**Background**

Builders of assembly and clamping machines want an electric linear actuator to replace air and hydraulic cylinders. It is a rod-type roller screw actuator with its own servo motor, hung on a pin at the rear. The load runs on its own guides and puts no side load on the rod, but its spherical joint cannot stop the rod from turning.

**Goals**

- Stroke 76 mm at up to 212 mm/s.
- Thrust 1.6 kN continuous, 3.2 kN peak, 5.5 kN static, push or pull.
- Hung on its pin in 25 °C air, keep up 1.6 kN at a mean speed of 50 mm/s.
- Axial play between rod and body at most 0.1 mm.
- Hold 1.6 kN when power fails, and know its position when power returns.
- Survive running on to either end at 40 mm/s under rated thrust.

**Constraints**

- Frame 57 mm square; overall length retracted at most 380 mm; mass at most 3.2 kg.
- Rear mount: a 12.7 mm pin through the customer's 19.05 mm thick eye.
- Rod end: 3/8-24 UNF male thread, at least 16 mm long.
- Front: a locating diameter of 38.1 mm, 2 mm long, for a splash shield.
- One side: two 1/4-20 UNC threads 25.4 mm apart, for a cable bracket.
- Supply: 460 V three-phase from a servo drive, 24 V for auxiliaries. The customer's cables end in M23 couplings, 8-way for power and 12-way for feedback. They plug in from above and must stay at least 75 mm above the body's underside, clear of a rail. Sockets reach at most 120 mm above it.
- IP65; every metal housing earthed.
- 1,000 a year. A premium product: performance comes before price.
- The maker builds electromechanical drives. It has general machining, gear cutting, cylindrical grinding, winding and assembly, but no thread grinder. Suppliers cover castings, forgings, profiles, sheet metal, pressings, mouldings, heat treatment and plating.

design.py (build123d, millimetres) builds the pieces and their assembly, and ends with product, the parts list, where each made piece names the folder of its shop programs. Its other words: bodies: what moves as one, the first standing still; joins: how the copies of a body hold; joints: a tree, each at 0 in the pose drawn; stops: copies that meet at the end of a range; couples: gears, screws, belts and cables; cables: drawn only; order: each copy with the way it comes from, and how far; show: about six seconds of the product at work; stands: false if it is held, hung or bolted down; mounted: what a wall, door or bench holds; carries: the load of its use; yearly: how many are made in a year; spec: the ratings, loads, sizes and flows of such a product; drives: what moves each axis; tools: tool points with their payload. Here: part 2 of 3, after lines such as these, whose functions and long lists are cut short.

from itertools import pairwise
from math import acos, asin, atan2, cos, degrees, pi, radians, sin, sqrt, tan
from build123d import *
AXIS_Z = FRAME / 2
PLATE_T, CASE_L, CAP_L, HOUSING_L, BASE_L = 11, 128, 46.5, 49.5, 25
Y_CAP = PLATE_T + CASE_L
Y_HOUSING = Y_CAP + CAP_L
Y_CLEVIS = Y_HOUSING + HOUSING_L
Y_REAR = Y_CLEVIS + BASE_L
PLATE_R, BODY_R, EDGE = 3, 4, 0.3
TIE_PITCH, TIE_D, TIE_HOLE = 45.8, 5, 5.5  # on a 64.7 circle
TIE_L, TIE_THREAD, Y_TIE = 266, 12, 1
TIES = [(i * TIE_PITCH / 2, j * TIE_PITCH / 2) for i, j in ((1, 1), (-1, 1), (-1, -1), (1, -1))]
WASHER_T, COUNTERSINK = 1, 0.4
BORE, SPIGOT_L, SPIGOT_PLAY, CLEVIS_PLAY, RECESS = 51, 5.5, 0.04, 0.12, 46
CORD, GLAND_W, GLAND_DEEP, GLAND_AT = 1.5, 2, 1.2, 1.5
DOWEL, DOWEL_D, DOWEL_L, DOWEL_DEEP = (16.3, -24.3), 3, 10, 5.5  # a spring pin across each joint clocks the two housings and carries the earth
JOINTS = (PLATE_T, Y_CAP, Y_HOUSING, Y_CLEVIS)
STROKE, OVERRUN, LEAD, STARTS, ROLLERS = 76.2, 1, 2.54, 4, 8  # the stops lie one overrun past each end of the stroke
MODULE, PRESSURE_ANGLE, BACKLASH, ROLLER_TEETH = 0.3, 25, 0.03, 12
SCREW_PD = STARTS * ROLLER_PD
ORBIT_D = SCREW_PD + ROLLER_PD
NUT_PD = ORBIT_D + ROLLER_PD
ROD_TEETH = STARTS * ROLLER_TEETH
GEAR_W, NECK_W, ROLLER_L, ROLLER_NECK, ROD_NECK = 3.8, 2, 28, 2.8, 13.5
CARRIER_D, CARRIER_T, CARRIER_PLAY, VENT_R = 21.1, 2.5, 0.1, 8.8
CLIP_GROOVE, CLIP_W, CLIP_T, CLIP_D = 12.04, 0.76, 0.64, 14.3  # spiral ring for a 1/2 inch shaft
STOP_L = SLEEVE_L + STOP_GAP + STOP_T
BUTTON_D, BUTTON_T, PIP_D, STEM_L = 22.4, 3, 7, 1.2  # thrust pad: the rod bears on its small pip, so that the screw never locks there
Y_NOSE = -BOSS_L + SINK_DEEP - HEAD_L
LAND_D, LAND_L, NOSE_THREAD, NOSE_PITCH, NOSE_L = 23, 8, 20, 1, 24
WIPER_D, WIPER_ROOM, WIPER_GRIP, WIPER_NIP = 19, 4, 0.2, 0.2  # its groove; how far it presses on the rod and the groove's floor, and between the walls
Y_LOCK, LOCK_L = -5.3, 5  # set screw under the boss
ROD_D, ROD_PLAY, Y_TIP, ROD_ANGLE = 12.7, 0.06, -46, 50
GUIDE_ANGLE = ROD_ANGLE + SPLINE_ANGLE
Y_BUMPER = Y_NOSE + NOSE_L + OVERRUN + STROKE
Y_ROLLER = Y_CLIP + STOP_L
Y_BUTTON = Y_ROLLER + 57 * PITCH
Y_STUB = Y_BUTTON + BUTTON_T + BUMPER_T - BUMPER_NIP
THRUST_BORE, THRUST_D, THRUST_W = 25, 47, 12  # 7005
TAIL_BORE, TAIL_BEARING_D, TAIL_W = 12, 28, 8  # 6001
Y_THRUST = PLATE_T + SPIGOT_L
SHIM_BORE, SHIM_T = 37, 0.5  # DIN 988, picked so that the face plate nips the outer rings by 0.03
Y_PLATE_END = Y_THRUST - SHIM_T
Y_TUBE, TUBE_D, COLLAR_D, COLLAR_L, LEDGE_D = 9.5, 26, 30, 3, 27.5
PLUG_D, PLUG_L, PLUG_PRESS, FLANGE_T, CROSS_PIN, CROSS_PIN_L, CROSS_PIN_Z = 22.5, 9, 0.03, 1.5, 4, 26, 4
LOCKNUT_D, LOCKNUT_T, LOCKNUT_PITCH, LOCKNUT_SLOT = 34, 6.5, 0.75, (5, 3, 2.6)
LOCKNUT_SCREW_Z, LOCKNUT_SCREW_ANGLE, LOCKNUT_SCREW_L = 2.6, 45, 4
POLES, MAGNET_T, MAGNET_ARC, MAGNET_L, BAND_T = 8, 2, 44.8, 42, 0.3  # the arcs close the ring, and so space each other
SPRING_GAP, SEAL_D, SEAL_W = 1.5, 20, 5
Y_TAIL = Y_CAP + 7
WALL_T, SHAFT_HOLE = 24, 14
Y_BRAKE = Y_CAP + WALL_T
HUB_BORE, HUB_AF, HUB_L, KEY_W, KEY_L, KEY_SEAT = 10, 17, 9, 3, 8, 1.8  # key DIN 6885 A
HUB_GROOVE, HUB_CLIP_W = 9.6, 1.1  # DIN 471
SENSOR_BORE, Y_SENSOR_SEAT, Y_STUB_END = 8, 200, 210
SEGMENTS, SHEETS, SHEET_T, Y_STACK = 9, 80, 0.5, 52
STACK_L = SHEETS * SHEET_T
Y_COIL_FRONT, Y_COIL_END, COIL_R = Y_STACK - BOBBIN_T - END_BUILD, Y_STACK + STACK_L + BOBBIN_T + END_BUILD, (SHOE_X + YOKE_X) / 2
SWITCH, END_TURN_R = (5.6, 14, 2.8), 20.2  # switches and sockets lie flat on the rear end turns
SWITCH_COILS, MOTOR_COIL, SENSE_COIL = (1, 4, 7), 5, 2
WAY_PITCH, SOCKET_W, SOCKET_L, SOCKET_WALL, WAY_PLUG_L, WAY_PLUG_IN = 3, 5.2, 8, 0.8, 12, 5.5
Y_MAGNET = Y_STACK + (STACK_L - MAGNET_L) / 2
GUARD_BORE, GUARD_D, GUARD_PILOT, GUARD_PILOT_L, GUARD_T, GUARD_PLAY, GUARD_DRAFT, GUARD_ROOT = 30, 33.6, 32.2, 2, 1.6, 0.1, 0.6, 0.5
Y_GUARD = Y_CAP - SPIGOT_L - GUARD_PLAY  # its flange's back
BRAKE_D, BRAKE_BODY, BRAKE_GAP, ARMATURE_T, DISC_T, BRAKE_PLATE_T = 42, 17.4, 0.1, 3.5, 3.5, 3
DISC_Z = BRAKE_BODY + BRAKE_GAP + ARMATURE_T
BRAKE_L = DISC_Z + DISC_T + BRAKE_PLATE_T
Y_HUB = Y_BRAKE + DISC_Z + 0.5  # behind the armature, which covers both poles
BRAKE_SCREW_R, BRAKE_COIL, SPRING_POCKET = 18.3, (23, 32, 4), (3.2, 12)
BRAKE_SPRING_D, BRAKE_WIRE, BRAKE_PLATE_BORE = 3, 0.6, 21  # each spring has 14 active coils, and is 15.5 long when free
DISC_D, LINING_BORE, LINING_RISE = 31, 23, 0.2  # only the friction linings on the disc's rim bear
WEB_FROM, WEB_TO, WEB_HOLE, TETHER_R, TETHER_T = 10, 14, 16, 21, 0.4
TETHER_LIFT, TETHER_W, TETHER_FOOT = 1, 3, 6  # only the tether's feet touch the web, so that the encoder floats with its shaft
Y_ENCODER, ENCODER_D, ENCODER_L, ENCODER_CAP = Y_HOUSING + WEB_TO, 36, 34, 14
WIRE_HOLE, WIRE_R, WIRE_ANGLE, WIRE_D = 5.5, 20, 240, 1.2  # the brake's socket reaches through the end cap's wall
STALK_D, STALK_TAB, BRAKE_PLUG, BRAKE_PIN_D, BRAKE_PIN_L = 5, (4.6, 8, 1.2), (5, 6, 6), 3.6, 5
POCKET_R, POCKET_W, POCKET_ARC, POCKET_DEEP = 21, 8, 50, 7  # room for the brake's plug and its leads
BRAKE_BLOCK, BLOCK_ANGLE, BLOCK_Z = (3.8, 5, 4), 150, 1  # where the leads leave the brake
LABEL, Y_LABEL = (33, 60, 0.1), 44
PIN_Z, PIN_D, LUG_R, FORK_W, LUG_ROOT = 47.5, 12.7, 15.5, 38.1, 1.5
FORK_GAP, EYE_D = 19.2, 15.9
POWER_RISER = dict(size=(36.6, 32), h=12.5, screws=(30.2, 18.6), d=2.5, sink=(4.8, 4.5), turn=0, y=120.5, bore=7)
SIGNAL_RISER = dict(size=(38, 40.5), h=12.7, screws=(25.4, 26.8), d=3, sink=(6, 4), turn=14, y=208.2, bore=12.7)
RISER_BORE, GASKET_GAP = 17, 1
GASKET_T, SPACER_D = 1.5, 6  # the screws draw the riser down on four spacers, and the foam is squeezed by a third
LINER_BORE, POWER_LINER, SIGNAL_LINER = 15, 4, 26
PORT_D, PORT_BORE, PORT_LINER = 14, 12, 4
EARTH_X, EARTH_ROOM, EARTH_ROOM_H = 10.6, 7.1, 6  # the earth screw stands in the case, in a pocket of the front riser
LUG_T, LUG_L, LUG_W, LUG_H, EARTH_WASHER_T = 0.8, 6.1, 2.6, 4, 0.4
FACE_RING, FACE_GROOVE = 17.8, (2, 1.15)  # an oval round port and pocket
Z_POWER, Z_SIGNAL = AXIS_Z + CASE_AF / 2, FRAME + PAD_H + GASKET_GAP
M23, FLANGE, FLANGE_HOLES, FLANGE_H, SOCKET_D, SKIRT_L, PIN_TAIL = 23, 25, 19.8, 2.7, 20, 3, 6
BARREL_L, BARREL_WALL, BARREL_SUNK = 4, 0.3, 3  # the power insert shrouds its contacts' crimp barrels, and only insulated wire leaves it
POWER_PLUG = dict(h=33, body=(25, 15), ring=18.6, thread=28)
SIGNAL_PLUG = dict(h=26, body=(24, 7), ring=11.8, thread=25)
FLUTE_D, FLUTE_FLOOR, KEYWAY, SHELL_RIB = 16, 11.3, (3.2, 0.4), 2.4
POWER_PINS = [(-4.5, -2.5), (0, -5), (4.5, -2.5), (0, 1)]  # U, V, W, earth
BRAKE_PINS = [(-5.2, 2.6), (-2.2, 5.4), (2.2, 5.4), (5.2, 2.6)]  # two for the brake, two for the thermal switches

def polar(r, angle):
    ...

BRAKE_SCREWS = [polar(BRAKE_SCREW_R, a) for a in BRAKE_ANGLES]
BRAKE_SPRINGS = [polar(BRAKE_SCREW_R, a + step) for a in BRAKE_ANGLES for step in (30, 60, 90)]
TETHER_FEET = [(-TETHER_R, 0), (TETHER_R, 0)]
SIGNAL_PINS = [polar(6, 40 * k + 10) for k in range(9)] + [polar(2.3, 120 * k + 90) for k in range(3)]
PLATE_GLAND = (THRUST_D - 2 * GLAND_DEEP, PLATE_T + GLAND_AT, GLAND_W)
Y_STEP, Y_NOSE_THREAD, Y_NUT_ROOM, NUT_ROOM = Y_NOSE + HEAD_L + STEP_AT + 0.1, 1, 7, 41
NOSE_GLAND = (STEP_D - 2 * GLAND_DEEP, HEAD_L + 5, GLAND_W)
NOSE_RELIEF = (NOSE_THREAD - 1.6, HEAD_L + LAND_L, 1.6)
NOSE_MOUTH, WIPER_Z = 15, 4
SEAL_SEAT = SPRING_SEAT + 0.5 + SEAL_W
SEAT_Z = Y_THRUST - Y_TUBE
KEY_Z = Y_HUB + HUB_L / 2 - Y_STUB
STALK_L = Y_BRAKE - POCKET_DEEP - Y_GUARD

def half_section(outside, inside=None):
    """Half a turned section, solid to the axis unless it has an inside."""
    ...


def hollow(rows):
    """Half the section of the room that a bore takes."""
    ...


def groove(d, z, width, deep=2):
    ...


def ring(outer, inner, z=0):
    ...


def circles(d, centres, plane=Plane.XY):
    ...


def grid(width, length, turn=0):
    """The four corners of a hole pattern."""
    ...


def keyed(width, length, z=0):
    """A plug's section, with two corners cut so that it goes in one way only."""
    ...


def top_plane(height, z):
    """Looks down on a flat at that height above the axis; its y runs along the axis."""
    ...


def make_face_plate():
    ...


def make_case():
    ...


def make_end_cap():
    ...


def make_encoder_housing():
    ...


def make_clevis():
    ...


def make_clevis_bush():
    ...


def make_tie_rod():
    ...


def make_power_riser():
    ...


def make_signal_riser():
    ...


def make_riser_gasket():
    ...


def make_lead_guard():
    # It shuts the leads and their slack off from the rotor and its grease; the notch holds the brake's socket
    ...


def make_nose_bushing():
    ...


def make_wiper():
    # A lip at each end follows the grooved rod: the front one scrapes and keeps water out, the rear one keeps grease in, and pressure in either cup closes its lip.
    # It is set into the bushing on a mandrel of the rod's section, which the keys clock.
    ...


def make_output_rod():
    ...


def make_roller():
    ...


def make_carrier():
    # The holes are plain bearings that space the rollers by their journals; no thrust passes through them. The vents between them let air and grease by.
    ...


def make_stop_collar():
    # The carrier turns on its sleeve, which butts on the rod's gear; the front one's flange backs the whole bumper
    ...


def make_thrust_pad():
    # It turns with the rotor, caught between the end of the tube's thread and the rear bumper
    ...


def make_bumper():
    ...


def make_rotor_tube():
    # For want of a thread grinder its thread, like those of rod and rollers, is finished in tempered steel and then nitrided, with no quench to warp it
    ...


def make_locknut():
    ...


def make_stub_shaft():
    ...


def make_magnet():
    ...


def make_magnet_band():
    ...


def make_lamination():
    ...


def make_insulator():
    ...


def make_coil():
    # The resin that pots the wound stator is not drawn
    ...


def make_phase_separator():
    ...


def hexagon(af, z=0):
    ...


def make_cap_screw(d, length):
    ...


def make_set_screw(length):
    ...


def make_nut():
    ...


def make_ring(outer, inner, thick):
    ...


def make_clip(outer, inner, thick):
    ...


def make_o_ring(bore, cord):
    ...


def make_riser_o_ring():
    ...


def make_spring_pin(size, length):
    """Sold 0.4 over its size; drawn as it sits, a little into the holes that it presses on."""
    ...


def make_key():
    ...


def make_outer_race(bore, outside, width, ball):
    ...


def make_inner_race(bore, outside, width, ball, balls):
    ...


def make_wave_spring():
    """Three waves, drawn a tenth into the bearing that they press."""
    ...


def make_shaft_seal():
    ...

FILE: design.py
def make_brake_body():
    with BuildPart() as part:
        revolve(half_section([(BRAKE_D, 0, EDGE), (BRAKE_D, BRAKE_BODY)], [(SHAFT_HOLE, 0), (SHAFT_HOLE, BRAKE_BODY)]), Axis.Z)
        extrude(ring(BRAKE_COIL[1], BRAKE_COIL[0], BRAKE_COIL[2]), BRAKE_BODY, mode=Mode.SUBTRACT)
        extrude(circles(SPRING_POCKET[0], BRAKE_SPRINGS, Plane.XY.offset(BRAKE_BODY)), -SPRING_POCKET[1], mode=Mode.SUBTRACT)
        extrude(circles(4.8, BRAKE_SCREWS, Plane.XY.offset(BRAKE_BODY)), DISC_Z + DISC_T - BRAKE_BODY)
        extrude(circles(3.2, BRAKE_SCREWS), BRAKE_L, mode=Mode.SUBTRACT)
        with Locations(Rot(0, 0, BLOCK_ANGLE) * Pos(BRAKE_D / 2 + BRAKE_BLOCK[0], 0, BLOCK_Z)):
            Box(BRAKE_BLOCK[0] + 1, *BRAKE_BLOCK[1:], align=(Align.MAX, Align.CENTER, Align.MIN))
    return part.part


def make_brake_plate(bore, thick, holes):
    with BuildPart() as part:
        extrude(ring(BRAKE_D, bore), thick)
        extrude(circles(holes, BRAKE_SCREWS), thick, mode=Mode.SUBTRACT)
    return part.part


def make_brake_disc():
    with BuildPart() as part:
        extrude(ring(DISC_D, LINING_BORE), DISC_T)
        extrude(circles(LINING_BORE, [(0, 0)], Plane.XY.offset(LINING_RISE)), DISC_T - 2 * LINING_RISE)
        extrude(hexagon(HUB_AF + 0.06), DISC_T, mode=Mode.SUBTRACT)
    return part.part


def make_brake_hub():
    with BuildPart() as part:
        extrude(hexagon(HUB_AF), HUB_L)
        revolve(hollow([(HUB_BORE, 0, EDGE), (HUB_BORE, HUB_L, EDGE)]), Axis.Z, mode=Mode.SUBTRACT)
        Box(KEY_W, HUB_BORE / 2 + 1.4, HUB_L, align=(Align.CENTER, Align.MIN, Align.MIN), mode=Mode.SUBTRACT)
    return part.part


SENSOR_NOSE = Y_SENSOR_SEAT - Y_ENCODER
SENSOR_FLOOR = Y_STUB_END - Y_ENCODER + 0.5
SENSOR_TOP = SENSOR_FLOOR + 8
ENCODER_BODY = ENCODER_L - ENCODER_CAP
PLUG_Y, PLUG_SIZE = 6.5, (11, 4, 7)


def make_encoder_body():
    with BuildPart() as part:
        revolve(half_section([(24, TETHER_LIFT), (24, 3), (ENCODER_D, 3, 0.5), (ENCODER_D, ENCODER_BODY)], [(12.06, TETHER_LIFT), (12.06, 15), (33, 15), (33, ENCODER_BODY)]), Axis.Z)
        with BuildSketch(Plane.XY.offset(TETHER_LIFT)):  # spring tether: a ring on two arms, a quarter turn from its feet
            Rectangle(TETHER_FOOT, 2 * TETHER_R)
            Circle(11, mode=Mode.SUBTRACT)
            add(ring(2 * TETHER_R + TETHER_W, 2 * TETHER_R - TETHER_W))
        extrude(amount=TETHER_T)
        extrude(circles(TETHER_FOOT, TETHER_FEET), TETHER_LIFT + TETHER_T)
        extrude(circles(2.8, TETHER_FEET), TETHER_LIFT + TETHER_T, mode=Mode.SUBTRACT)
    return part.part


def make_encoder_shaft():
    with BuildPart() as part:
        revolve(half_section([(12, SENSOR_NOSE), (12, 15.1), (28, 15.1), (28, 16), (9, 16), (9, SENSOR_TOP)],
                             [(SENSOR_BORE, SENSOR_NOSE, EDGE), (SENSOR_BORE, SENSOR_FLOOR), (3.2, SENSOR_FLOOR), (3.2, SENSOR_TOP)]), Axis.Z)
    return part.part


def make_encoder_board():
    with BuildPart() as part:
        extrude(ring(33.6, 7), 1.2)
        with Locations((-10, 0, 1.2), (9, -5, 1.2), (0, -11, 1.2)):
            Box(6, 6, 1.2, align=(Align.CENTER, Align.CENTER, Align.MIN))
        with Locations((0, PLUG_Y, 1.2)):  # socket
            Box(PLUG_SIZE[0] + 2, PLUG_SIZE[1] + 1.6, ENCODER_CAP - 1.2, align=(Align.CENTER, Align.CENTER, Align.MIN))
        with Locations((0, PLUG_Y, ENCODER_CAP - 4)):
            add(make_encoder_plug(), mode=Mode.SUBTRACT)
    return part.part


def make_encoder_cap():
    with BuildPart() as part:
        revolve(half_section([(ENCODER_D, 0), (ENCODER_D, ENCODER_CAP, 1)], [(33.6, 0), (33.6, ENCODER_CAP - 1.2), (6, ENCODER_CAP - 1.2), (6, ENCODER_CAP)]), Axis.Z)
        with Locations((0, PLUG_Y, ENCODER_CAP)):
            Box(PLUG_SIZE[0] + 2, PLUG_SIZE[1] + 1.6, 4, mode=Mode.SUBTRACT)
    return part.part


def make_encoder_plug():
    with BuildPart() as part:
        with BuildSketch() as sketch:
            Rectangle(*PLUG_SIZE[:2])
            chamfer(sketch.vertices().group_by(Axis.Y)[-1], 1)  # key
        extrude(amount=PLUG_SIZE[2])
    return part.part


def make_thermal_switch():
    with BuildPart() as part:
        Box(*SWITCH, align=(Align.CENTER, Align.CENTER, Align.MIN))
        fillet(part.edges().filter_by(Axis.Y), 0.6)
    return part.part


def plug_size(ways):
    return SOCKET_W - 2 * SOCKET_WALL, ways * WAY_PITCH + 0.4


def make_plug(ways):
    with BuildPart() as part:
        extrude(keyed(*plug_size(ways)), WAY_PLUG_L)
    return part.part


def make_socket(ways):
    with BuildPart() as part:
        Box(*[size + 2 * SOCKET_WALL for size in plug_size(ways)], SOCKET_L, align=(Align.CENTER, Align.CENTER, Align.MIN))
        extrude(keyed(*plug_size(ways), SOCKET_L), -WAY_PLUG_IN, mode=Mode.SUBTRACT)
    return part.part


def make_brake_plug():
    with BuildPart() as part:
        Box(*BRAKE_PLUG, align=(Align.CENTER, Align.CENTER, Align.MIN))
        with BuildSketch():
            Circle(BRAKE_PIN_D / 2)
            with Locations((BRAKE_PIN_D / 2, 0)):  # key
                Rectangle(1, BRAKE_PIN_D, mode=Mode.SUBTRACT)
        extrude(amount=-BRAKE_PIN_L)
    return part.part


def make_brake_socket():
    foot = -GUARD_T - STALK_TAB[2]
    with BuildPart() as part:
        revolve(half_section([(STALK_D, foot), (STALK_D, STALK_L, 0.4)]), Axis.Z)
        with Locations((0, 0, foot), (0, 0, 0)):
            Box(*STALK_TAB, align=(Align.CENTER, Align.CENTER, Align.MIN))
        with Locations((0, 0, STALK_L)):
            add(make_brake_plug(), mode=Mode.SUBTRACT)
    return part.part


def make_earth_lug():
    with BuildPart() as part:
        extrude(ring(6, 3.2), LUG_T)
        with Locations((2.4, 0, 0)):
            Box(LUG_L - 2.4, LUG_W, LUG_T, align=(Align.MIN, Align.CENTER, Align.MIN))
        with Locations((LUG_L, 0, LUG_T)):  # the barrel is bent down into the port
            Box(LUG_W, LUG_W, LUG_H, align=(Align.CENTER, Align.CENTER, Align.MAX))
    return part.part


def make_label():
    with BuildPart() as part:
        with BuildSketch():
            RectangleRounded(*LABEL[:2], 1.5)
        extrude(amount=LABEL[2])
    return part.part


def receptacle(h, body, ring, thread):
    outside = [(RISER_BORE - 0.1, -SKIRT_L, EDGE), (RISER_BORE - 0.1, 0), (body[0], 0), (body[0], body[1]), (M23, body[1] + 1), (M23, ring - 0.8), (21, ring - 0.8), (21, ring + 0.8),
               (M23, ring + 0.8), (M23, thread - 0.5), (M23 - 0.9, thread), (M23 - 0.9, h, EDGE)]
    holes = grid(FLANGE_HOLES, FLANGE_HOLES)
    with BuildPart() as part:
        revolve(half_section(outside), Axis.Z)
        with Locations(*[(0, 0, z) for z in range(int(ring) + 2, thread)]):  # the turns of the coupling thread
            Torus(M23 / 2 + 1.24, 1.3, mode=Mode.SUBTRACT)
        with BuildSketch():
            RectangleRounded(FLANGE, FLANGE, 2)
        flange = extrude(amount=FLANGE_H, mode=Mode.PRIVATE)
        add(flange.chamfer(EDGE, None, flange.edges().group_by(Axis.Z)[-1]))
        revolve(hollow([(15, -SKIRT_L), (15, 3), (SOCKET_D, 3), (SOCKET_D, h)]), Axis.Z, mode=Mode.SUBTRACT)
        extrude(circles(FLUTE_D, [polar(FLUTE_FLOOR + FLUTE_D / 2, a) for a in range(45, 360, 90)], Plane.XY.offset(FLANGE_H)), body[1] + 1 - FLANGE_H, mode=Mode.SUBTRACT)
        extrude(circles(2.7, holes), FLANGE_H, mode=Mode.SUBTRACT)
        revolve(groove(19, 0, 0.8, deep=1.3), Axis.Z, mode=Mode.SUBTRACT)
    return part.part


def make_power_connector():
    return receptacle(**POWER_PLUG)


def make_signal_connector():
    (width, deep), (body_d, body_h) = KEYWAY, SIGNAL_PLUG["body"]
    with BuildPart() as part:
        add(receptacle(**SIGNAL_PLUG))
        with Locations((0, deep - M23 / 2, SIGNAL_PLUG["ring"] + 0.8)):  # a keyway runs through the thread, and a rib below marks it
            Box(width, 2, SIGNAL_PLUG["h"], align=(Align.CENTER, Align.MAX, Align.MIN), mode=Mode.SUBTRACT)
        with Locations((0, -body_d / 2, FLANGE_H - EDGE)):
            Box(SHELL_RIB, 0.8, body_h - FLANGE_H, align=(Align.CENTER, Align.CENTER, Align.MIN))
    return part.part


def insert(h, pins, skirt, sunk=0):
    shroud = [(LINER_BORE - 0.2, -PIN_TAIL, EDGE), (LINER_BORE - 0.2, -2)] if sunk else []
    with BuildPart() as part:
        revolve(half_section(shroud + [(15, -2), (15, 3), (SOCKET_D, 3), (SOCKET_D, h - 12)]), Axis.Z)
        extrude(ring(SOCKET_D, SOCKET_D - 1.6, h - 12), skirt)
        with Locations((0, SOCKET_D / 2 - 1.2, h - 12)):  # key
            Box(1.6, 1.4, skirt, align=(Align.CENTER, Align.CENTER, Align.MIN))
        for d, centres in pins:
            extrude(circles(d, centres, Plane.XY.offset(-2)), h, mode=Mode.SUBTRACT)
            if sunk:
                extrude(circles(d + 2 * BARREL_WALL, centres, Plane.XY.offset(-PIN_TAIL)), sunk + BARREL_L, mode=Mode.SUBTRACT)
    return part.part


def make_power_insert():
    return insert(POWER_PLUG["h"], ((2, POWER_PINS), (1, BRAKE_PINS)), 12, BARREL_SUNK)


def make_signal_insert():
    return insert(SIGNAL_PLUG["h"], ((1, SIGNAL_PINS),), 11)


def make_contact(d, h, sunk=0):
    barrel, tail = d + 2 * BARREL_WALL, sunk - PIN_TAIL
    with BuildPart() as part:
        revolve(half_section([(barrel, tail), (barrel, tail + BARREL_L), (d, tail + BARREL_L), (d, h - 2, 0.3 * d)]), Axis.Z)
    return part.part


# ---------------------------------------------------------------- places
def at(y, turn=0):
    """On the long axis at station y, turned about it."""
    return Location(Plane((0, y, AXIS_Z), x_dir=(-1, 0, 0), z_dir=(0, 1, 0))) * Rot(0, 0, turn)


def point(y, r, angle):
    x, up = polar(r, angle)
    return [-x, y, AXIS_Z + up]


FLIP = Rot(180, 0, 0)
ON_POWER, ON_SIGNAL = Pos(0, POWER_RISER["y"], Z_POWER), Pos(0, SIGNAL_RISER["y"], Z_SIGNAL)
POWER_FLANGE = ON_POWER * Pos(0, 0, POWER_RISER["h"])
SIGNAL_FLANGE = ON_SIGNAL * Pos(0, 0, SIGNAL_RISER["h"]) * Rot(0, 0, SIGNAL_RISER["turn"])
SEGMENT_ANGLES = [90 + 360 * k / SEGMENTS for k in range(SEGMENTS)]
ROLLER_ANGLES = [360 * k / ROLLERS for k in range(ROLLERS)]
ON_COIL = [at(Y_COIL_END, a) * Pos(END_TURN_R, 0) for a in SEGMENT_ANGLES]
IN_SOCKET = Pos(0, 0, SOCKET_L - WAY_PLUG_IN)
ON_GUARD = at(Y_GUARD, WIRE_ANGLE) * Pos(WIRE_R, 0)
ON_EARTH = ON_POWER * Pos(EARTH_X, 0, EARTH_WASHER_T) * Rot(0, 0, 180)
ON_GEARS = [at(Y_ROLLER) * FLIP, at(Y_ROLLER + ROLLER_L)]

if __name__ == "__main__":
    roller, carrier, bumper, lamination, insulator, coil = make_roller(), make_carrier(), make_bumper(), make_lamination(), make_insulator(), make_coil()
    magnet, bush, tie_rod, nut, washer = make_magnet(), make_clevis_bush(), make_tie_rod(), make_nut(), make_ring(10, 5.3, WASHER_T)
    thrust_outer, thrust_inner = make_outer_race(THRUST_BORE, THRUST_D, THRUST_W, 6.35), make_inner_race(THRUST_BORE, THRUST_D, THRUST_W, 6.35, 14)
    spigot_ring, rod_clip = make_o_ring(48.5, CORD), make_clip(CLIP_D, CLIP_GROOVE, CLIP_T)
    small_screw, brake_screw, power_screw, signal_screw = make_cap_screw(2.5, 8), make_cap_screw(3, 35), make_cap_screw(2.5, 12), make_cap_screw(3, 16)
    brake_spring = make_ring(BRAKE_SPRING_D, BRAKE_SPRING_D - 2 * BRAKE_WIRE, SPRING_POCKET[1] + BRAKE_GAP)
    power_pin, brake_pin, signal_pin = make_contact(2, POWER_PLUG["h"], BARREL_SUNK), make_contact(1, POWER_PLUG["h"], BARREL_SUNK), make_contact(1, SIGNAL_PLUG["h"])
    outer_ring, flange_ring = make_o_ring(21, CORD), make_o_ring(19, 1)
    stop_collar, bonding_pin, separator, switch = make_stop_collar(), make_spring_pin(DOWEL_D, DOWEL_L), make_phase_separator(), make_thermal_switch()
    assembly = Compound(children=[
        at(PLATE_T) * make_case(),  # Case-1
        at(0) * make_face_plate(),  # Face plate-1
        at(Y_CAP) * make_end_cap(),  # End cap-1
        at(Y_HOUSING) * make_encoder_housing(),  # Encoder housing-1
        at(Y_CLEVIS) * make_clevis(),  # Clevis-1
        *[at(Y_CLEVIS + PIN_Z) * Rot(0, 90 * side, 0) * Pos(0, 0, FORK_GAP / 2) * bush for side in (-1, 1)],  # Clevis bush
        *[at(Y_TIE) * Pos(x, y) * tie_rod for x, y in TIES],  # Tie rod
        *[at(Y_REAR) * Pos(x, y) * washer for x, y in TIES],  # Tie washer
        *[at(Y_REAR + WASHER_T) * Pos(x, y) * Rot(0, 0, 30) * nut for x, y in TIES],  # Tie nut
        *[at(y - DOWEL_L / 2) * Pos(*DOWEL) * bonding_pin for y in JOINTS],  # Bonding pin
        at(PLATE_GLAND[1] + GLAND_W / 2) * make_o_ring(44.5, CORD),  # Face plate O-ring-1
        *[at(y - GLAND_AT - GLAND_W / 2) * spigot_ring for y in (Y_CAP, Y_HOUSING, Y_CLEVIS)],  # Spigot O-ring
        Pos(0, Y_LABEL + LABEL[1] / 2, Z_POWER) * make_label(),  # Rating label-1
        at(Y_NOSE, GUIDE_ANGLE) * make_nose_bushing(),  # Nose bushing-1
        at(Y_NOSE + WIPER_Z - WIPER_NIP / 2, GUIDE_ANGLE) * make_wiper(),  # Wiper-1
        at(Y_NOSE + NOSE_GLAND[1] + GLAND_W / 2) * make_o_ring(19.5, CORD),  # Nose O-ring-1
        Pos(0, Y_LOCK, AXIS_Z - (LAND_D - SPIGOT_PLAY) / 2 - LOCK_L) * FLIP * make_set_screw(LOCK_L),  # Nose set screw-1
        at(Y_TIP, ROD_ANGLE) * make_output_rod(),  # Output rod-1
        *[at(Y_ROLLER, ROD_ANGLE + a) * Pos(ORBIT_D / 2, 0) * Rot(0, 0, 180 + 180 / ROLLER_TEETH + STARTS * a) * roller for a in ROLLER_ANGLES],  # Roller
        *[at(y, ROD_ANGLE) * carrier for y in (Y_ROLLER - CARRIER_PLAY - CARRIER_T, Y_ROLLER + ROLLER_L + CARRIER_PLAY)],  # Carrier
        *[place * stop_collar for place in ON_GEARS],  # Stop collar
        *[place * Pos(0, 0, STOP_L - CLIP_W) * rod_clip for place in ON_GEARS],  # Carrier ring
        *[at(y) * bumper for y in (Y_BUMPER, Y_BUTTON + BUTTON_T)],  # Bumper
        at(Y_BUTTON) * make_thrust_pad(),  # Thrust pad-1
        at(Y_TUBE, ROD_ANGLE) * make_rotor_tube(),  # Rotor tube-1
        at(Y_THRUST - LOCKNUT_T) * make_locknut(),  # Locknut-1
        at(Y_THRUST - LOCKNUT_T + LOCKNUT_SCREW_Z, LOCKNUT_SCREW_ANGLE) * Pos(THRUST_BORE / 2 + LOCKNUT_SCREW_L, 0) * Rot(0, 90, 0) * make_set_screw(LOCKNUT_SCREW_L),  # Locknut screw-1
        at(Y_STUB, ROD_ANGLE) * make_stub_shaft(),  # Stub shaft-1
        at(Y_STUB + CROSS_PIN_Z, ROD_ANGLE) * Rot(90, 0, 0) * Pos(0, 0, -CROSS_PIN_L / 2) * make_spring_pin(CROSS_PIN, CROSS_PIN_L),  # Cross pin-1
        *[at(Y_MAGNET, 360 * k / POLES) * magnet for k in range(POLES)],  # Magnet
        at(Y_MAGNET) * make_magnet_band(),  # Magnet band-1
        at(Y_PLATE_END) * make_ring(THRUST_D - 0.1, SHIM_BORE, SHIM_T),  # Bearing shim-1
        *[at(Y_THRUST + k * THRUST_W) * thrust_outer for k in range(2)],  # Thrust bearing outer
        *[at(Y_THRUST + k * THRUST_W) * thrust_inner for k in range(2)],  # Thrust bearing inner
        at(Y_TAIL) * make_outer_race(TAIL_BORE, TAIL_BEARING_D, TAIL_W, 4.76),  # Rear bearing outer-1
        at(Y_TAIL) * make_inner_race(TAIL_BORE, TAIL_BEARING_D, TAIL_W, 4.76, 8),  # Rear bearing inner-1
        at(Y_TAIL + TAIL_W - 0.1) * make_wave_spring(),  # Wave spring-1
        at(Y_CAP + SEAL_SEAT - SEAL_W) * make_shaft_seal(),  # Shaft seal-1
        *[at(Y_STACK + k * SHEET_T, a) * lamination for a in SEGMENT_ANGLES for k in range(SHEETS)],  # Lamination
        *[place * insulator for a in SEGMENT_ANGLES for place in (at(Y_STACK, a) * FLIP, at(Y_STACK + STACK_L, a))],  # Insulator
        *[at(Y_STACK + STACK_L / 2, a) * coil for a in SEGMENT_ANGLES],  # Coil
        *[at(Y_COIL_FRONT, a - 180 / SEGMENTS) * separator for a in SEGMENT_ANGLES[::3]],  # Phase separator
        *[ON_COIL[k] * switch for k in SWITCH_COILS],  # Thermal switch
        ON_COIL[MOTOR_COIL] * make_socket(3),  # Motor socket-1
        ON_COIL[MOTOR_COIL] * IN_SOCKET * make_plug(3),  # Motor plug-1
        ON_COIL[SENSE_COIL] * make_socket(2),  # Switch socket-1
        ON_COIL[SENSE_COIL] * IN_SOCKET * make_plug(2),  # Switch plug-1
        at(Y_COIL_END, WIRE_ANGLE) * make_lead_guard(),  # Lead guard-1
        ON_GUARD * make_brake_socket(),  # Brake socket-1
        ON_GUARD * Pos(0, 0, STALK_L) * make_brake_plug(),  # Brake plug-1
        at(Y_STUB, ROD_ANGLE) * top_plane(HUB_BORE / 2 - KEY_SEAT, KEY_Z).location * make_key(),  # Hub key-1
        at(Y_HUB + HUB_L) * make_clip(13, HUB_GROOVE, 1),  # Hub ring-1
        at(Y_BRAKE) * make_brake_body(),  # Brake body-1
        at(Y_BRAKE + BRAKE_COIL[2]) * make_ring(BRAKE_COIL[1], BRAKE_COIL[0], BRAKE_BODY - BRAKE_COIL[2] - 0.5),  # Brake coil-1
        *[at(Y_BRAKE + BRAKE_BODY - SPRING_POCKET[1]) * Pos(x, y) * brake_spring for x, y in BRAKE_SPRINGS],  # Brake spring
        at(Y_BRAKE + BRAKE_BODY + BRAKE_GAP) * make_brake_plate(SHAFT_HOLE, ARMATURE_T, 4.9),  # Brake armature-1
        at(Y_BRAKE + DISC_Z, ROD_ANGLE) * make_brake_disc(),  # Brake disc-1
        at(Y_BRAKE + DISC_Z + DISC_T) * make_brake_plate(BRAKE_PLATE_BORE, BRAKE_PLATE_T, 3.2),  # Brake plate-1
        at(Y_HUB, ROD_ANGLE) * make_brake_hub(),  # Brake hub-1
        *[at(Y_BRAKE + BRAKE_L) * Pos(x, y) * brake_screw for x, y in BRAKE_SCREWS],  # Brake screw
        at(Y_ENCODER) * make_encoder_body(),  # Encoder body-1
        at(Y_ENCODER) * make_encoder_shaft(),  # Encoder shaft-1
        at(Y_ENCODER + ENCODER_BODY) * make_encoder_board(),  # Encoder board-1
        at(Y_ENCODER + ENCODER_BODY) * make_encoder_cap(),  # Encoder cap-1
        at(Y_ENCODER + ENCODER_L - 4) * Pos(0, PLUG_Y) * make_encoder_plug(),  # Encoder plug-1
        at(Y_ENCODER + SENSOR_TOP) * signal_screw,  # Encoder screw-1
        *[at(Y_ENCODER + TETHER_LIFT + TETHER_T) * Pos(x, y) * make_cap_screw(2.5, 6) for x, y in TETHER_FEET],  # Tether screw
        ON_EARTH * FLIP * make_ring(6, 3.2, EARTH_WASHER_T),  # Earth washer-1
        ON_EARTH * make_earth_lug(),  # Earth lug-1
        ON_EARTH * Pos(0, 0, LUG_T) * make_cap_screw(3, 6),  # Earth screw-1

        ON_POWER * make_power_riser(),  # Power riser-1
        ON_POWER * Pos(0, 0, FACE_GROOVE[1] / 2) * make_riser_o_ring(),  # Riser O-ring-1
        *[POWER_FLANGE * Pos(x, y, -POWER_RISER["sink"][1]) * power_screw for x, y in grid(*POWER_RISER["screws"])],  # Power riser screw
        ON_SIGNAL * Pos(0, 0, -(GASKET_GAP + GASKET_T) / 2) * make_riser_gasket(),  # Riser gasket-1
        *[ON_SIGNAL * Pos(x, y, -GASKET_GAP) * make_ring(SPACER_D, 3.2, GASKET_GAP) for x, y in grid(*SIGNAL_RISER["screws"])],  # Gasket spacer
        ON_SIGNAL * make_signal_riser(),  # Signal riser-1
        *[ON_SIGNAL * Pos(x, y, SIGNAL_RISER["h"] - SIGNAL_RISER["sink"][1]) * signal_screw for x, y in grid(*SIGNAL_RISER["screws"])],  # Signal riser screw
        POWER_FLANGE * Pos(0, 0, -SKIRT_L) * FLIP * make_ring(RISER_BORE - 0.06, LINER_BORE, POWER_LINER),  # Power liner-1
        SIGNAL_FLANGE * Pos(0, 0, -SKIRT_L) * FLIP * make_ring(RISER_BORE - 0.06, LINER_BORE, SIGNAL_LINER),  # Signal liner-1
        ON_POWER * FLIP * make_ring(PORT_D - 0.06, PORT_BORE, PORT_LINER),  # Port liner-1
        POWER_FLANGE * make_power_connector(),  # Power connector-1
        POWER_FLANGE * make_power_insert(),  # Power insert-1
        *[POWER_FLANGE * Pos(x, y) * power_pin for x, y in POWER_PINS],  # Power pin
        *[POWER_FLANGE * Pos(x, y) * brake_pin for x, y in BRAKE_PINS],  # Brake pin
        SIGNAL_FLANGE * make_signal_connector(),  # Signal connector-1
        SIGNAL_FLANGE * make_signal_insert(),  # Signal insert-1
        *[SIGNAL_FLANGE * Pos(x, y) * signal_pin for x, y in SIGNAL_PINS],  # Signal pin
        *[place * Pos(0, 0, plug["ring"]) * outer_ring for place, plug in ((POWER_FLANGE, POWER_PLUG), (SIGNAL_FLANGE, SIGNAL_PLUG))],  # Connector O-ring
        *[place * Pos(0, 0, 0.4) * flange_ring for place in (POWER_FLANGE, SIGNAL_FLANGE)],  # Flange O-ring
        *[place * Pos(x, y, FLANGE_H) * small_screw for place in (POWER_FLANGE, SIGNAL_FLANGE) for x, y in grid(FLANGE_HOLES, FLANGE_HOLES)],  # Flange screw
    ])


# ---------------------------------------------------------------- product
def copies(name, count, first=1):
    return [f"{name}-{k}" for k in range(first, first + count)]


def made(folder, material, finish, **more):
    return {"folder": folder, "material": material, "finish": finish, **more}


def bought(name, material, finish, grams, **more):
    return {"bought": name, "material": material, "finish": finish, "grams": grams, **more}


def thread(male, d, pitch, start, end):
    return {"male": male, "d": d, "pitch": pitch, "from": start, "to": end}


def put(names, way=None, travel=60, **more):
    step = {"put": [names] if isinstance(names, str) else names, **more}
    return {**step, "from": way, "travel": travel} if way else step


FRONT, REAR, UP, DOWN = [0, -1, 0], [0, 1, 0], [0, 0, 1], [0, 0, -1]
ALU, BLACK, NBR = "aluminium 6061-T6", "#1e2025 anodised aluminium", "rubber NBR"
THRUST_BEARING = "angular-contact ball bearing 7005 AC, 25 x 47 x 12, matched for light preload"
BRAKE = "spring-set holding brake 2.2 N m, 24 V 8 W, 42 x 27.5"
ENCODER = "multi-turn absolute encoder 36 mm, 128 sin/cos and serial, 7 to 12 V 0.5 W"
POWER_SOCKET = "M23 power flange connector, 8 pins, earth pin bonded to the shell, 630 V 28 A"
SIGNAL_SOCKET = "M23 signal flange connector, 12 pins, 160 V 7 A"
BRAKE_PARTS = ["Brake body-1", "Brake coil-1", *copies("Brake spring", len(BRAKE_SPRINGS)), "Brake armature-1", "Brake disc-1", "Brake plate-1", "Brake hub-1"]
ENCODER_PARTS = ["Encoder body-1", "Encoder shaft-1", "Encoder board-1", "Encoder cap-1"]
POWER_PARTS = ["Power connector-1", "Power insert-1", *copies("Power pin", 4), *copies("Brake pin", 4)]
SIGNAL_PARTS = ["Signal connector-1", "Signal insert-1", *copies("Signal pin", 12)]
STACKS = [copies("Lamination", SHEETS, 1 + k * SHEETS) for k in range(SEGMENTS)]
HOUSINGS = ["Face plate-1", "Case-1", "End cap-1", "Encoder housing-1", "Clevis-1"]
END_TURN_PARTS = [*copies("Thermal switch", 3), "Motor socket-1", "Switch socket-1"]
ON_AXIS = lambda y: [0, y, AXIS_Z]
outward = lambda angle, r=1, back=0: [-r * cos(radians(angle)), back, r * sin(radians(angle))]


def lead(d, colour, start, way, *between, end, into):
    """A wire from one terminal to another; the points between are (place, direction)."""
    return {"d": d, "finish": f"{colour} plastic", "through": [["frame", list(place), list(direction)] for place, direction in ((start, way), *between, (end, into))]}


def around(y, r, a0, a1):
    """Points that lead round the axis, from one angle to another."""
    count, way = max(round(abs(a1 - a0) / 30), 1), 90 if a1 > a0 else -90
    return [(point(y, r, a := a0 + (a1 - a0) * k / count), outward(a + way)) for k in range(count + 1)]


def spot(place, x, y, z):
    return list((place * Pos(x, y, z)).position)


def power_lead(colour, pin, port, *between, end, into):
    """Out of the insert, down through the riser and its place in the port, then on in the room round the guard."""
    return lead(WIRE_D, colour, spot(POWER_FLANGE, *pin, BARREL_SUNK - PIN_TAIL), DOWN, (spot(POWER_FLANGE, *pin, -PIN_TAIL), DOWN),
                *[(spot(ON_POWER, *port, z), DOWN) for z in (0.5, -3)], *between, end=end, into=into)


def service_loop(colour, pin, port, r, way, place, into):
    """Part of a turn round the guard, which lets the plug or socket at that place out of the case."""
    x, y, z = end = spot(place, 0, 0, 0)
    lane, bend = POWER_RISER["y"] + port[1], degrees(BEND_R / r)
    first = 90 + degrees(asin(port[0] / r))
    last = first + way * (way * (degrees(atan2(z - AXIS_Z, -x)) - first) % 360)
    return power_lead(colour, pin, port, *around(lane, r, first + way * bend, last - way * bend), ([x, lane + BEND_R * into[1], z], into), end=end, into=into)


def signal_lead(d, colour, start, way, *between, pin):
    """Along the top of the encoder, then up through the port and the riser."""
    x, y, _ = tail = spot(SIGNAL_FLANGE, *pin, -PIN_TAIL)
    return lead(d, colour, start, way, *between, ([x * 0.8, y + (SIGNAL_RISER["y"] - y) * 0.2, AXIS_Z + BORE / 2 + 1], UP), end=tail, into=UP)


def link(a0, a1, rise):
    """Joins a lead of one coil to a lead of another, ahead of the front end turns."""
    return lead(0.5, "#b06a30", point(Y_COIL_FRONT, COIL_R, a0), FRONT, *around(Y_COIL_FRONT - rise, COIL_R, a0 + 6, a1 - 6), end=point(Y_COIL_FRONT, COIL_R, a1), into=REAR)


def beside(coil, half, side, z):
    """The end face of a switch or socket that lies on that coil, and the way round the axis there."""
    return spot(ON_COIL[coil], 0, side * half, z), outward(SEGMENT_ANGLES[coil] + 90)


def phase_lead(colour, coil, side, z):
    """From a phase's first coil to one side of the motor socket."""
    end, way = beside(MOTOR_COIL, plug_size(3)[1] / 2 + SOCKET_WALL, side, z)
    first = STARTS_AT[coil] + 360 * (side > 0 and coil < MOTOR_COIL)
    last = SEGMENT_ANGLES[MOTOR_COIL] + 25 * side
    run = around(Y_COIL_END + z, END_TURN_R, first - 10 * side, last) if abs(first - last) > 20 else []
    return lead(0.8, colour, point(Y_COIL_END, COIL_R, STARTS_AT[coil]), REAR, *run, end=end, into=[-side * v for v in way])


def switch_lead(a, b):
    """From the switch or socket on one coil to the next one round, close to the case."""
    half = lambda coil: SWITCH[1] / 2 if coil in SWITCH_COILS else plug_size(2)[1] / 2 + SOCKET_WALL
    start, end = beside(a, half(a), 1, SWITCH[2] / 2), beside(b, half(b), -1, SWITCH[2] / 2)
    first, last = SEGMENT_ANGLES[a] + 25, SEGMENT_ANGLES[b] + 360 * (b < a) - 25
    run = around(Y_COIL_END + SWITCH[2] / 2, LACING_R, first + 2, last - 8) if last > first + 10 else []
    return lead(0.8, "white", *start, *run, end=end[0], into=end[1])


def brake_lead(colour, r, side):
    """From the brake's plug along the pocket, then in a loop round the brake, which lets this be lifted off its shaft."""
    y, lane, bend = Y_BRAKE - POCKET_DEEP + BRAKE_PLUG[2] / 2, Y_BRAKE + 12, degrees(BEND_R / r)
    rise = WIRE_ANGLE + POCKET_ARC / 2
    return lead(WIRE_D, colour, spot(ON_GUARD, 1 + 0.7 * side, BRAKE_PLUG[1] / 2, STALK_L + BRAKE_PLUG[2] / 2), outward(WIRE_ANGLE + 90), (point(y + BEND_R, r, rise), REAR),
                (point(lane - BEND_R, r, rise), REAR), *around(lane, r, rise - bend, BLOCK_ANGLE + bend), (point(lane - BEND_R, r, BLOCK_ANGLE), FRONT),
                end=point(Y_BRAKE + BLOCK_Z + BRAKE_BLOCK[2], r, BLOCK_ANGLE), into=FRONT)


COIL_LEAD, LACING_R, BEND_R = 11, 24.3, 4  # degrees from a coil's middle to its start and its finish; where the switches' leads run; the leads' bends
STARTS_AT, FINISHES_AT = [a - COIL_LEAD for a in SEGMENT_ANGLES], [a + COIL_LEAD for a in SEGMENT_ANGLES]
plug_way = lambda coil, way: ON_COIL[coil] * IN_SOCKET * Pos(0, way * WAY_PITCH, WAY_PLUG_L)
brake_way = lambda way: ON_GUARD * Pos(0, way * 0.8, -GUARD_T - STALK_TAB[2])
Y_PORT = POWER_RISER["y"]
Z_ENCODER_LEAD = AXIS_Z + 20.5
Y_PLUG_END = Y_ENCODER + ENCODER_L - 4 + PLUG_SIZE[2]
ENCODER_LEADS = zip(("red", "blue", "white", "brown", "pink", "black", "grey", "green"), sorted(SIGNAL_PINS[:5] + SIGNAL_PINS[9:]))

# Supply: all of it comes from the servo drive in the cabinet, which also carries the fuses, the current limit and the stop circuit.
#   460 V three-phase, 0.82 A and 1.65 A peak for 3 s, from the drive's bridge: three power pins, through the motor plug, to three groups of three neighbouring coils in star.
#     The coils are wound alike, and the middle one of each group is joined backward: finish to finish, then start to start. A phase has 17.6 ohm cold.
#   Earth: the fourth power pin, which is sprung against the connector's shell, to a screw of its own in the case, on a serrated washer.
#     A spring pin bites into both housings at each joint. Its holes, the joint faces, the earth screw's seat, the risers' seats and all threads are masked in anodising.
#   24 V, 0.33 A, from the drive's brake output: two small pins, through the brake's socket and plug, to its coil. A stop or a loss of power cuts both rails, and the springs set the brake.
#   24 V, 10 mA, from the drive's isolated temperature input: the other two small pins, through the switch plug, to three thermal switches in series, one on each phase.
#   7 to 12 V, 60 mA, from the drive's feedback port: supply, sine, cosine and data pairs from the signal pins to the encoder's plug. Nothing else shares this connector.
CABLES = [
    service_loop("brown", POWER_PINS[0], (-3.8, -2), 22, -1, plug_way(MOTOR_COIL, -1), FRONT),
    service_loop("black", POWER_PINS[1], (-0.6, -4.6), 21, -1, plug_way(MOTOR_COIL, 1), FRONT),
    service_loop("grey", POWER_PINS[2], (2.6, -3.2), 20.2, -1, plug_way(MOTOR_COIL, 0), FRONT),
    phase_lead("brown", 3, -1, 4), phase_lead("black", 0, 1, 6), phase_lead("grey", 6, 1, 3.5),
    *[link(FINISHES_AT[k], FINISHES_AT[k + 1], 2) for k in (0, 3, 6)],
    *[link(STARTS_AT[k + 1], STARTS_AT[k + 2], 3) for k in (0, 3, 6)],
    *[link(FINISHES_AT[k], FINISHES_AT[k + 3], 4) for k in (2, 5)],
    power_lead("#b8c820", POWER_PINS[3], (0, 0.4), (point(Y_PORT + 0.4, 22, 90), DOWN), (point(Y_PORT - 3.6, 18, 90), FRONT), (point(Y_PORT - 6, 18, 90), FRONT),
               *around(Y_PORT - 10, 18.5, 103, 128), (point(Y_PORT - 5, 19.5, 143), REAR), *around(Y_PORT, 20.5, 128, 115), end=spot(ON_EARTH, LUG_L, 0, LUG_T - LUG_H), into=UP),
    service_loop("red", BRAKE_PINS[0], (-4, 2.2), 21, -1, brake_way(-1), REAR),
    service_loop("blue", BRAKE_PINS[1], (-1.6, 4.4), 21, -1, brake_way(1), REAR),
    brake_lead("red", 22.2, -1), brake_lead("blue", 23.6, 1),
    service_loop("white", BRAKE_PINS[2], (1.4, 4.5), 21, 1, plug_way(SENSE_COIL, 0.5), FRONT),
    service_loop("white", BRAKE_PINS[3], (3.8, 2.7), 21, 1, plug_way(SENSE_COIL, -0.5), FRONT),
    *[switch_lead(a, b) for a, b in pairwise((SENSE_COIL, *SWITCH_COILS[1:], SWITCH_COILS[0], SENSE_COIL))],
    *[signal_lead(0.8, colour, [x := 1.25 * (k - 3.5), Y_PLUG_END, AXIS_Z + PLUG_Y], REAR, ([x, Y_PLUG_END + 8, (AXIS_Z + PLUG_Y + Z_ENCODER_LEAD) / 2], UP),
                  ([x, Y_PLUG_END, Z_ENCODER_LEAD], FRONT), ([x, SIGNAL_RISER["y"] + 10, Z_ENCODER_LEAD], FRONT), pin=pin) for k, (colour, pin) in enumerate(ENCODER_LEADS)],
]

product = {
    "name": "Electric roller screw actuator, 57 mm frame, 76 mm stroke, with brake and rear clevis",
    "yearly": 1000,
    "pieces": {
        "Case": made("case", "aluminium 6063-T6", "#c4c0c2 anodised aluminium"),
        "Face plate": made("face_plate", ALU, BLACK, threads=[thread(False, NOSE_THREAD, NOSE_PITCH, [0, 0, Y_NOSE_THREAD], [0, 0, Y_NUT_ROOM]),
                                                              *[thread(False, TIE_D, 0.8, [x, y, 0], [x, y, PLATE_T]) for x, y in TIES]]),
        "End cap": made("end_cap", ALU, BLACK),
        "Encoder housing": made("encoder_housing", ALU, BLACK),
        "Clevis": made("clevis", ALU, BLACK),
        "Clevis bush": made("clevis_bush", "phosphor bronze", "bronze"),
        "Tie rod": made("tie_rod", "bolt steel 23MnB4", "zinc steel", threads=[thread(True, TIE_D, 0.8, [0, 0, z], [0, 0, z + TIE_THREAD]) for z in (0, TIE_L - TIE_THREAD)]),
        "Power riser": made("power_riser", ALU, BLACK),
        "Signal riser": made("signal_riser", ALU, BLACK),
        "Riser gasket": made("riser_gasket", "foam", "black rubber"),
        "Nose bushing": made("nose_bushing", "phosphor bronze", "bronze", threads=[thread(True, NOSE_THREAD, NOSE_PITCH, [0, 0, NOSE_RELIEF[1] + NOSE_RELIEF[2]], [0, 0, NOSE_L])]),
        "Wiper": made("wiper", NBR, "black rubber"),
        "Output rod": made("output_rod", "case-hardening steel 16MnCr5", "steel"),
        "Roller": made("roller", "case-hardening steel 16MnCr5", "steel"),
        "Carrier": made("carrier", "phosphor bronze", "bronze"),
        "Stop collar": made("stop_collar", "alloy steel 42CrMo4", "steel"),
        "Thrust pad": made("thrust_pad", "phosphor bronze", "bronze"),
        "Bumper": made("bumper", NBR, "black rubber"),
        "Rotor tube": made("rotor_tube", "case-hardening steel 16MnCr5", "steel", threads=[thread(True, THRUST_BORE, LOCKNUT_PITCH, [0, 0, 0], [0, 0, SEAT_Z + 1])]),
        "Locknut": made("locknut", "alloy steel 42CrMo4", "blackened steel", threads=[thread(False, THRUST_BORE, LOCKNUT_PITCH, [0, 0, 0], [0, 0, LOCKNUT_T])]),
        "Stub shaft": made("stub_shaft", "alloy steel 42CrMo4", "steel"),
        "Lamination": made("lamination", "electrical steel M400-50A", "dark grey steel"),
        "Insulator": made("insulator", "PPS-GF40", "#c9b48c plastic"),
        "Lead guard": made("lead_guard", "PBT-GF30 V0", "black plastic"),
        "Coil": bought("enamelled copper wire 0.265 mm, class H, inverter grade, 175 turns on slot film, motor winding 460 V 0.82 A", "copper", "copper", 10),
        "Phase separator": bought("aramid insulating paper 0.38 mm, class H, strip 5.7 x 50", "plastic", "#e4dcc0 plastic", 0.1),
        "Magnet": bought("NdFeB arc magnet N42SH, 30 x 26 x 42, 44.8 degrees", "steel", "nickel", 6.9),
        "Magnet band": bought("glass fibre banding tape 0.3 mm", "plastic", "black plastic", 2.2),
        "Thermal switch": bought("thermal switch 130 C, normally closed, in a double sleeve for reinforced insulation, 4 kV, 14 x 5.6 x 2.8", "plastic", "white plastic", 0.5),
        "Motor socket": bought("keyed 3-way socket, 3 mm pitch, 600 V 5 A, 150 C", "plastic", "black plastic", 0.6),
        "Motor plug": bought("keyed 3-way crimp plug, 3 mm pitch, 600 V 5 A, 150 C", "plastic", "white plastic", 0.6),
        "Switch socket": bought("keyed 2-way socket, 3 mm pitch, 600 V 5 A, 150 C", "plastic", "black plastic", 0.4),
        "Switch plug": bought("keyed 2-way crimp plug, 3 mm pitch, 600 V 5 A, 150 C", "plastic", "white plastic", 0.4),
        "Brake socket": bought("keyed 2-way feed-through socket, 5 mm, 60 V 1 A", "plastic", "black plastic", 0.9),
        "Brake plug": bought("keyed 2-way angled plug, 5 mm, 60 V 1 A", "plastic", "white plastic", 0.4),
        "Thrust bearing outer": bought(THRUST_BEARING, "steel", "steel", 38),
        "Thrust bearing inner": bought(THRUST_BEARING, "steel", "steel", 38),
        "Bearing shim": bought("shim ring DIN 988 37 x 47 x 0.5", "steel", "steel", 2.6),
        "Rear bearing outer": bought("deep-groove ball bearing 6001, 12 x 28 x 8", "steel", "steel", 12),
        "Rear bearing inner": bought("deep-groove ball bearing 6001, 12 x 28 x 8", "steel", "steel", 9),
        "Wave spring": bought("wave spring washer for a 28 mm bearing, 27.4 x 23 x 0.3, free height 2.6", "spring steel", "blackened steel", 0.4, flexible=True),
        "Shaft seal": bought("radial shaft seal 12 x 20 x 5, FKM", "rubber FKM", "#1f8a84 rubber", 2),
        "Carrier ring": bought("spiral retaining ring for a 12.7 mm shaft", "spring steel", "steel", 0.3, flexible=True),
        "Hub ring": bought("retaining ring DIN 471 10 x 1", "spring steel", "blackened steel", 0.4, flexible=True),
        "Hub key": bought("parallel key DIN 6885 A 3 x 3 x 8", "steel", "steel", 0.5),
        "Cross pin": bought("slotted spring pin ISO 8752 4 x 26, 11.2 kN in double shear", "spring steel", "blackened steel", 1.6),
        "Bonding pin": bought("slotted spring pin ISO 8752 3 x 10, stainless", "stainless steel", "steel", 0.35),
        "Brake body": bought(BRAKE, "steel", "zinc steel", 113),
        "Brake coil": bought(BRAKE, "copper", "copper", 35),
        "Brake spring": bought(BRAKE, "spring steel", "steel", 0.3),
        "Brake armature": bought(BRAKE, "steel", "zinc steel", 32),
        "Brake disc": bought(BRAKE, "phenolic laminate", "#5a4632 plastic", 4),
        "Brake plate": bought(BRAKE, "steel", "zinc steel", 24),
        "Brake hub": bought(BRAKE, "steel", "steel", 12),
        "Encoder body": bought(ENCODER, "aluminium", "aluminium", 40),
        "Encoder shaft": bought(ENCODER, "stainless steel", "steel", 16),
        "Encoder board": bought(ENCODER, "FR4", "green plastic", 8),
        "Encoder cap": bought(ENCODER, "plastic", "black plastic", 6),
        "Encoder plug": bought("keyed 8-way crimp plug, 1.25 mm pitch", "plastic", "white plastic", 0.5),
        "Earth lug": bought("ring terminal M3, bent 90 degrees, for the earth lead", "copper", "tin", 0.5),
        "Earth washer": bought("serrated washer DIN 6798 A 3.2", "spring steel", "zinc steel", 0.06),
        "Port liner": bought("glass-epoxy insulating tube 14 x 12, 4 long", "FR4", "#c8c890 plastic", 0.3),
        "Power liner": bought("glass-epoxy insulating tube 17 x 15, 4 long", "FR4", "#c8c890 plastic", 0.35),
        "Signal liner": bought("glass-epoxy insulating tube 17 x 15, 26 long", "FR4", "#c8c890 plastic", 2.3),
        "Gasket spacer": bought("spacer washer 3.2 x 6 x 1", "stainless steel", "steel", 0.16),
        "Power connector": bought(POWER_SOCKET, "zinc", "nickel", 36),
        "Power insert": bought(POWER_SOCKET, "plastic", "#b8401c plastic", 8),
        "Power pin": bought(POWER_SOCKET, "brass", "gold", 1),
        "Brake pin": bought(POWER_SOCKET, "brass", "gold", 0.3),
        "Signal connector": bought(SIGNAL_SOCKET, "zinc", "nickel", 26),
        "Signal insert": bought(SIGNAL_SOCKET, "plastic", "#b08a48 plastic", 5),
        "Signal pin": bought(SIGNAL_SOCKET, "brass", "gold", 0.25),
        "Rating label": bought("self-adhesive polyester label 33 x 60", "PET", "#d8dadc plastic", 0.3),
        "Face plate O-ring": {"bought": "ORING 44.5x1.5"},
        "Spigot O-ring": {"bought": "ORING 48.5x1.5"},
        "Nose O-ring": {"bought": "ORING 19.5x1.5"},
        "Riser O-ring": bought("O-ring 21 x 1.5, NBR, laid in an oval groove", NBR, "black rubber", 0.15),
        "Connector O-ring": {"bought": "ORING 21x1.5"},
        "Flange O-ring": {"bought": "ORING 19x1"},
        "Tie washer": {"bought": "ISO7089 M5"},
        "Tie nut": {"bought": "ISO4032 M5"},
        "Nose set screw": {"bought": "ISO4026 M3x5"},
        "Locknut screw": bought("set screw M3 x 4 with a brass tip", "steel", "blackened steel", 0.15, threads=[thread(True, 3, 0.5, [0, 0, 0], [0, 0, -LOCKNUT_SCREW_L])]),
        "Brake screw": {"bought": "ISO4762 M3x35"},
        "Encoder screw": {"bought": "ISO4762 M3x16"},
        "Tether screw": {"bought": "ISO4762 M2.5x6"},
        "Earth screw": {"bought": "ISO4762 M3x6"},
        "Power riser screw": {"bought": "ISO4762 M2.5x12"},
        "Signal riser screw": {"bought": "ISO4762 M3x16"},
        "Flange screw": {"bought": "ISO4762 M2.5x8", "finish": "stainless steel"},
    },
    "bodies": {
        "frame": ["Case-1"],
        "rod": ["Output rod-1", *copies("Stop collar", 2), *copies("Carrier ring", 2), "Bumper-1"],
        "rotor": ["Rotor tube-1", "Locknut-1", "Locknut screw-1", "Stub shaft-1", "Cross pin-1", *copies("Magnet", POLES), "Magnet band-1", *copies("Thrust bearing inner", 2), "Rear bearing inner-1",
                  "Thrust pad-1", "Bumper-2", "Hub key-1", "Hub ring-1", "Brake hub-1", "Brake disc-1", "Encoder shaft-1", "Encoder screw-1"],
        "carrier": copies("Carrier", 2),
        **{f"roller {k}": [f"Roller-{k}"] for k in range(1, ROLLERS + 1)},
    },
    "joins": [
        *[[a, b, "glue"] for stack in STACKS for a, b in zip(stack, stack[1:])],
        *[[stack[SHEETS // 2], "Case-1", "glue"] for stack in STACKS],
        *[[f"Insulator-{2 * k + 1 + end}", stack[-end], "glue"] for k, stack in enumerate(STACKS) for end in (0, 1)],
        *[[f"Coil-{k + 1}", f"Insulator-{2 * k + 1}", "glue"] for k in range(SEGMENTS)],
        *[[separator, f"Coil-{3 * k + 1}", "glue"] for k, separator in enumerate(copies("Phase separator", 3))],
        *[[part, f"Coil-{k + 1}", "glue"] for part, k in zip(END_TURN_PARTS, (*SWITCH_COILS, MOTOR_COIL, SENSE_COIL))],
        *[[f"{name} plug-1", f"{name} socket-1", "press"] for name in ("Motor", "Switch", "Brake")],
        *[[pin, housing, "press"] for pin, pair in zip(copies("Bonding pin", 4), pairwise(HOUSINGS)) for housing in pair],
        *[[magnet, "Rotor tube-1", "glue"] for magnet in copies("Magnet", POLES)],
        ["Magnet band-1", "Magnet-1", "glue"],
        ["Stub shaft-1", "Rotor tube-1", "press"], ["Cross pin-1", "Stub shaft-1", "press"], ["Rear bearing inner-1", "Stub shaft-1", "press"],
        ["Shaft seal-1", "End cap-1", "press"], ["Encoder plug-1", "Encoder board-1", "press"],
        *[[bush, "Clevis-1", "press"] for bush in copies("Clevis bush", 2)],
        ["Bumper-1", "Stop collar-1", "glue"],
        ["Port liner-1", "Case-1", "glue"], ["Power liner-1", "Power riser-1", "glue"], ["Signal liner-1", "Signal riser-1", "glue"],
        ["Rating label-1", "Case-1", "glue"],
    ],
    "joints": [
        {"name": "stroke", "type": "slide", "on": "frame", "moves": "rod", "at": ON_AXIS(0), "axis": FRONT, "range": [-OVERRUN, STROKE + OVERRUN]},
        {"name": "rotor", "type": "hinge", "on": "frame", "moves": "rotor", "at": ON_AXIS(Y_THRUST + THRUST_W), "axis": REAR},
        {"name": "orbit", "type": "hinge", "on": "rod", "moves": "carrier", "at": ON_AXIS(Y_ROLLER), "axis": REAR},
        *[{"name": f"roller {k}", "type": "hinge", "on": "carrier", "moves": f"roller {k}", "at": point(Y_ROLLER, ORBIT_D / 2, ROD_ANGLE + a), "axis": REAR} for k, a in enumerate(ROLLER_ANGLES, 1)],
    ],
    "stops": [{"joint": "stroke", "at": -OVERRUN, "between": ["Output rod-1", "Thrust pad-1"]}, {"joint": "stroke", "at": STROKE + OVERRUN, "between": ["Bumper-1", "Nose bushing-1"]}],
    "couples": [
        {"follows": "rotor", "drive": "stroke", "ratio": 360 / LEAD, "between": ["Rotor tube-1", "Roller-1"], "starts": STARTS},
        {"follows": "orbit", "drive": "rotor", "ratio": NUT_PD / (NUT_PD + SCREW_PD), "between": ["Roller-1", "Rotor tube-1"]},
        *[{"follows": f"roller {k}", "drive": "orbit", "ratio": ROD_TEETH / ROLLER_TEETH, "between": [f"Roller-{k}", "Output rod-1"]} for k in range(1, ROLLERS + 1)],
    ],
    # The hot motor gives 0.99 N m at 0.82 A and 1.9 N m at peak; 1.6 kN takes 0.9 N m, with the screw at 80 per cent and the drag of bearings, seals and keys.
    # On its clevis, in air at 25 C, it keeps up 1.6 kN at a mean speed of 60 mm/s, or at 212 mm/s for two fifths of the time.
    "drives": [{"joint": "stroke", "by": ["Coil-1", "Magnet-1"], "rated": 1600, "peak": 3200, "speed": 212, "brake": True}],
    "tools": [{"on": "Output rod-1", "at": ON_AXIS(Y_TIP), "payload_kg": 163}],
    "cables": CABLES,
    "stands": False, "mounted": ["Clevis-1"],
    "carries": [{"on": ["Output rod-1"], "newtons": 1600, "way": REAR}],
    # Each stack leaves the die as one block, baked together by its varnish. The segments are keyed and bonded into a ring on a mandrel, which carries it into the case, where it is potted.
    # The rollers are graded in steps of 0.005 to suit rod and tube, and the set is lapped in, washed and greased. The tie nuts are drawn to 2.5 kN each.
    "order": [
        *[{"group": f"segment {k + 1}", "steps": [put(stack[0]), *[put(sheet, REAR, 10) for sheet in stack[1:]], put(f"Insulator-{2 * k + 1}", FRONT, 10), put(f"Insulator-{2 * k + 2}", REAR, 10),
                                                  put(f"Coil-{k + 1}", in_place="wound")]} for k, stack in enumerate(STACKS)],
        {"group": "stator", "steps": [put("@segment 1"), *[put(f"@segment {k + 1}", REAR, 55) for k in range(1, SEGMENTS)], put(copies("Phase separator", 3), REAR, 55), put(END_TURN_PARTS, REAR, 15)]},
        {"group": "rotor", "steps": [
            put("Rotor tube-1"), put("Thrust pad-1", REAR, 25), put("Bumper-2", REAR, 20), put("Stub shaft-1", REAR, 20), put("Cross pin-1", outward(ROD_ANGLE + 90), 30),
            *[put(f"Magnet-{k + 1}", outward(360 * k / POLES + MAGNET_ARC / 2), 15) for k in range(POLES)], put("Magnet band-1", in_place="wound"),
            put(["Thrust bearing outer-2", "Thrust bearing inner-2"], FRONT, 40), put(["Thrust bearing outer-1", "Thrust bearing inner-1"], FRONT, 30), put("Locknut-1", FRONT, 15),
            put("Locknut screw-1", outward(LOCKNUT_SCREW_ANGLE), 10), put(["Rear bearing outer-1", "Rear bearing inner-1"], REAR, 75)]},
        {"group": "rod", "steps": [
            put("Output rod-1"), *[put(f"Roller-{k}", outward(ROD_ANGLE + a), 15) for k, a in enumerate(ROLLER_ANGLES, 1)],
            *[put(f"{name}-{k}", way, travel) for name in ("Carrier", "Stop collar", "Carrier ring") for k, way, travel in ((1, FRONT, 145), (2, REAR, 15))], put("Bumper-1", FRONT, 145)]},
        {"group": "face plate", "steps": [put("Face plate-1"), put("Face plate O-ring-1", REAR, 15), put("Bonding pin-1", REAR, 15)]},
        {"group": "nose", "steps": [put("Nose bushing-1"), put("Wiper-1", FRONT, 15), put("Nose O-ring-1", REAR, 25)]},
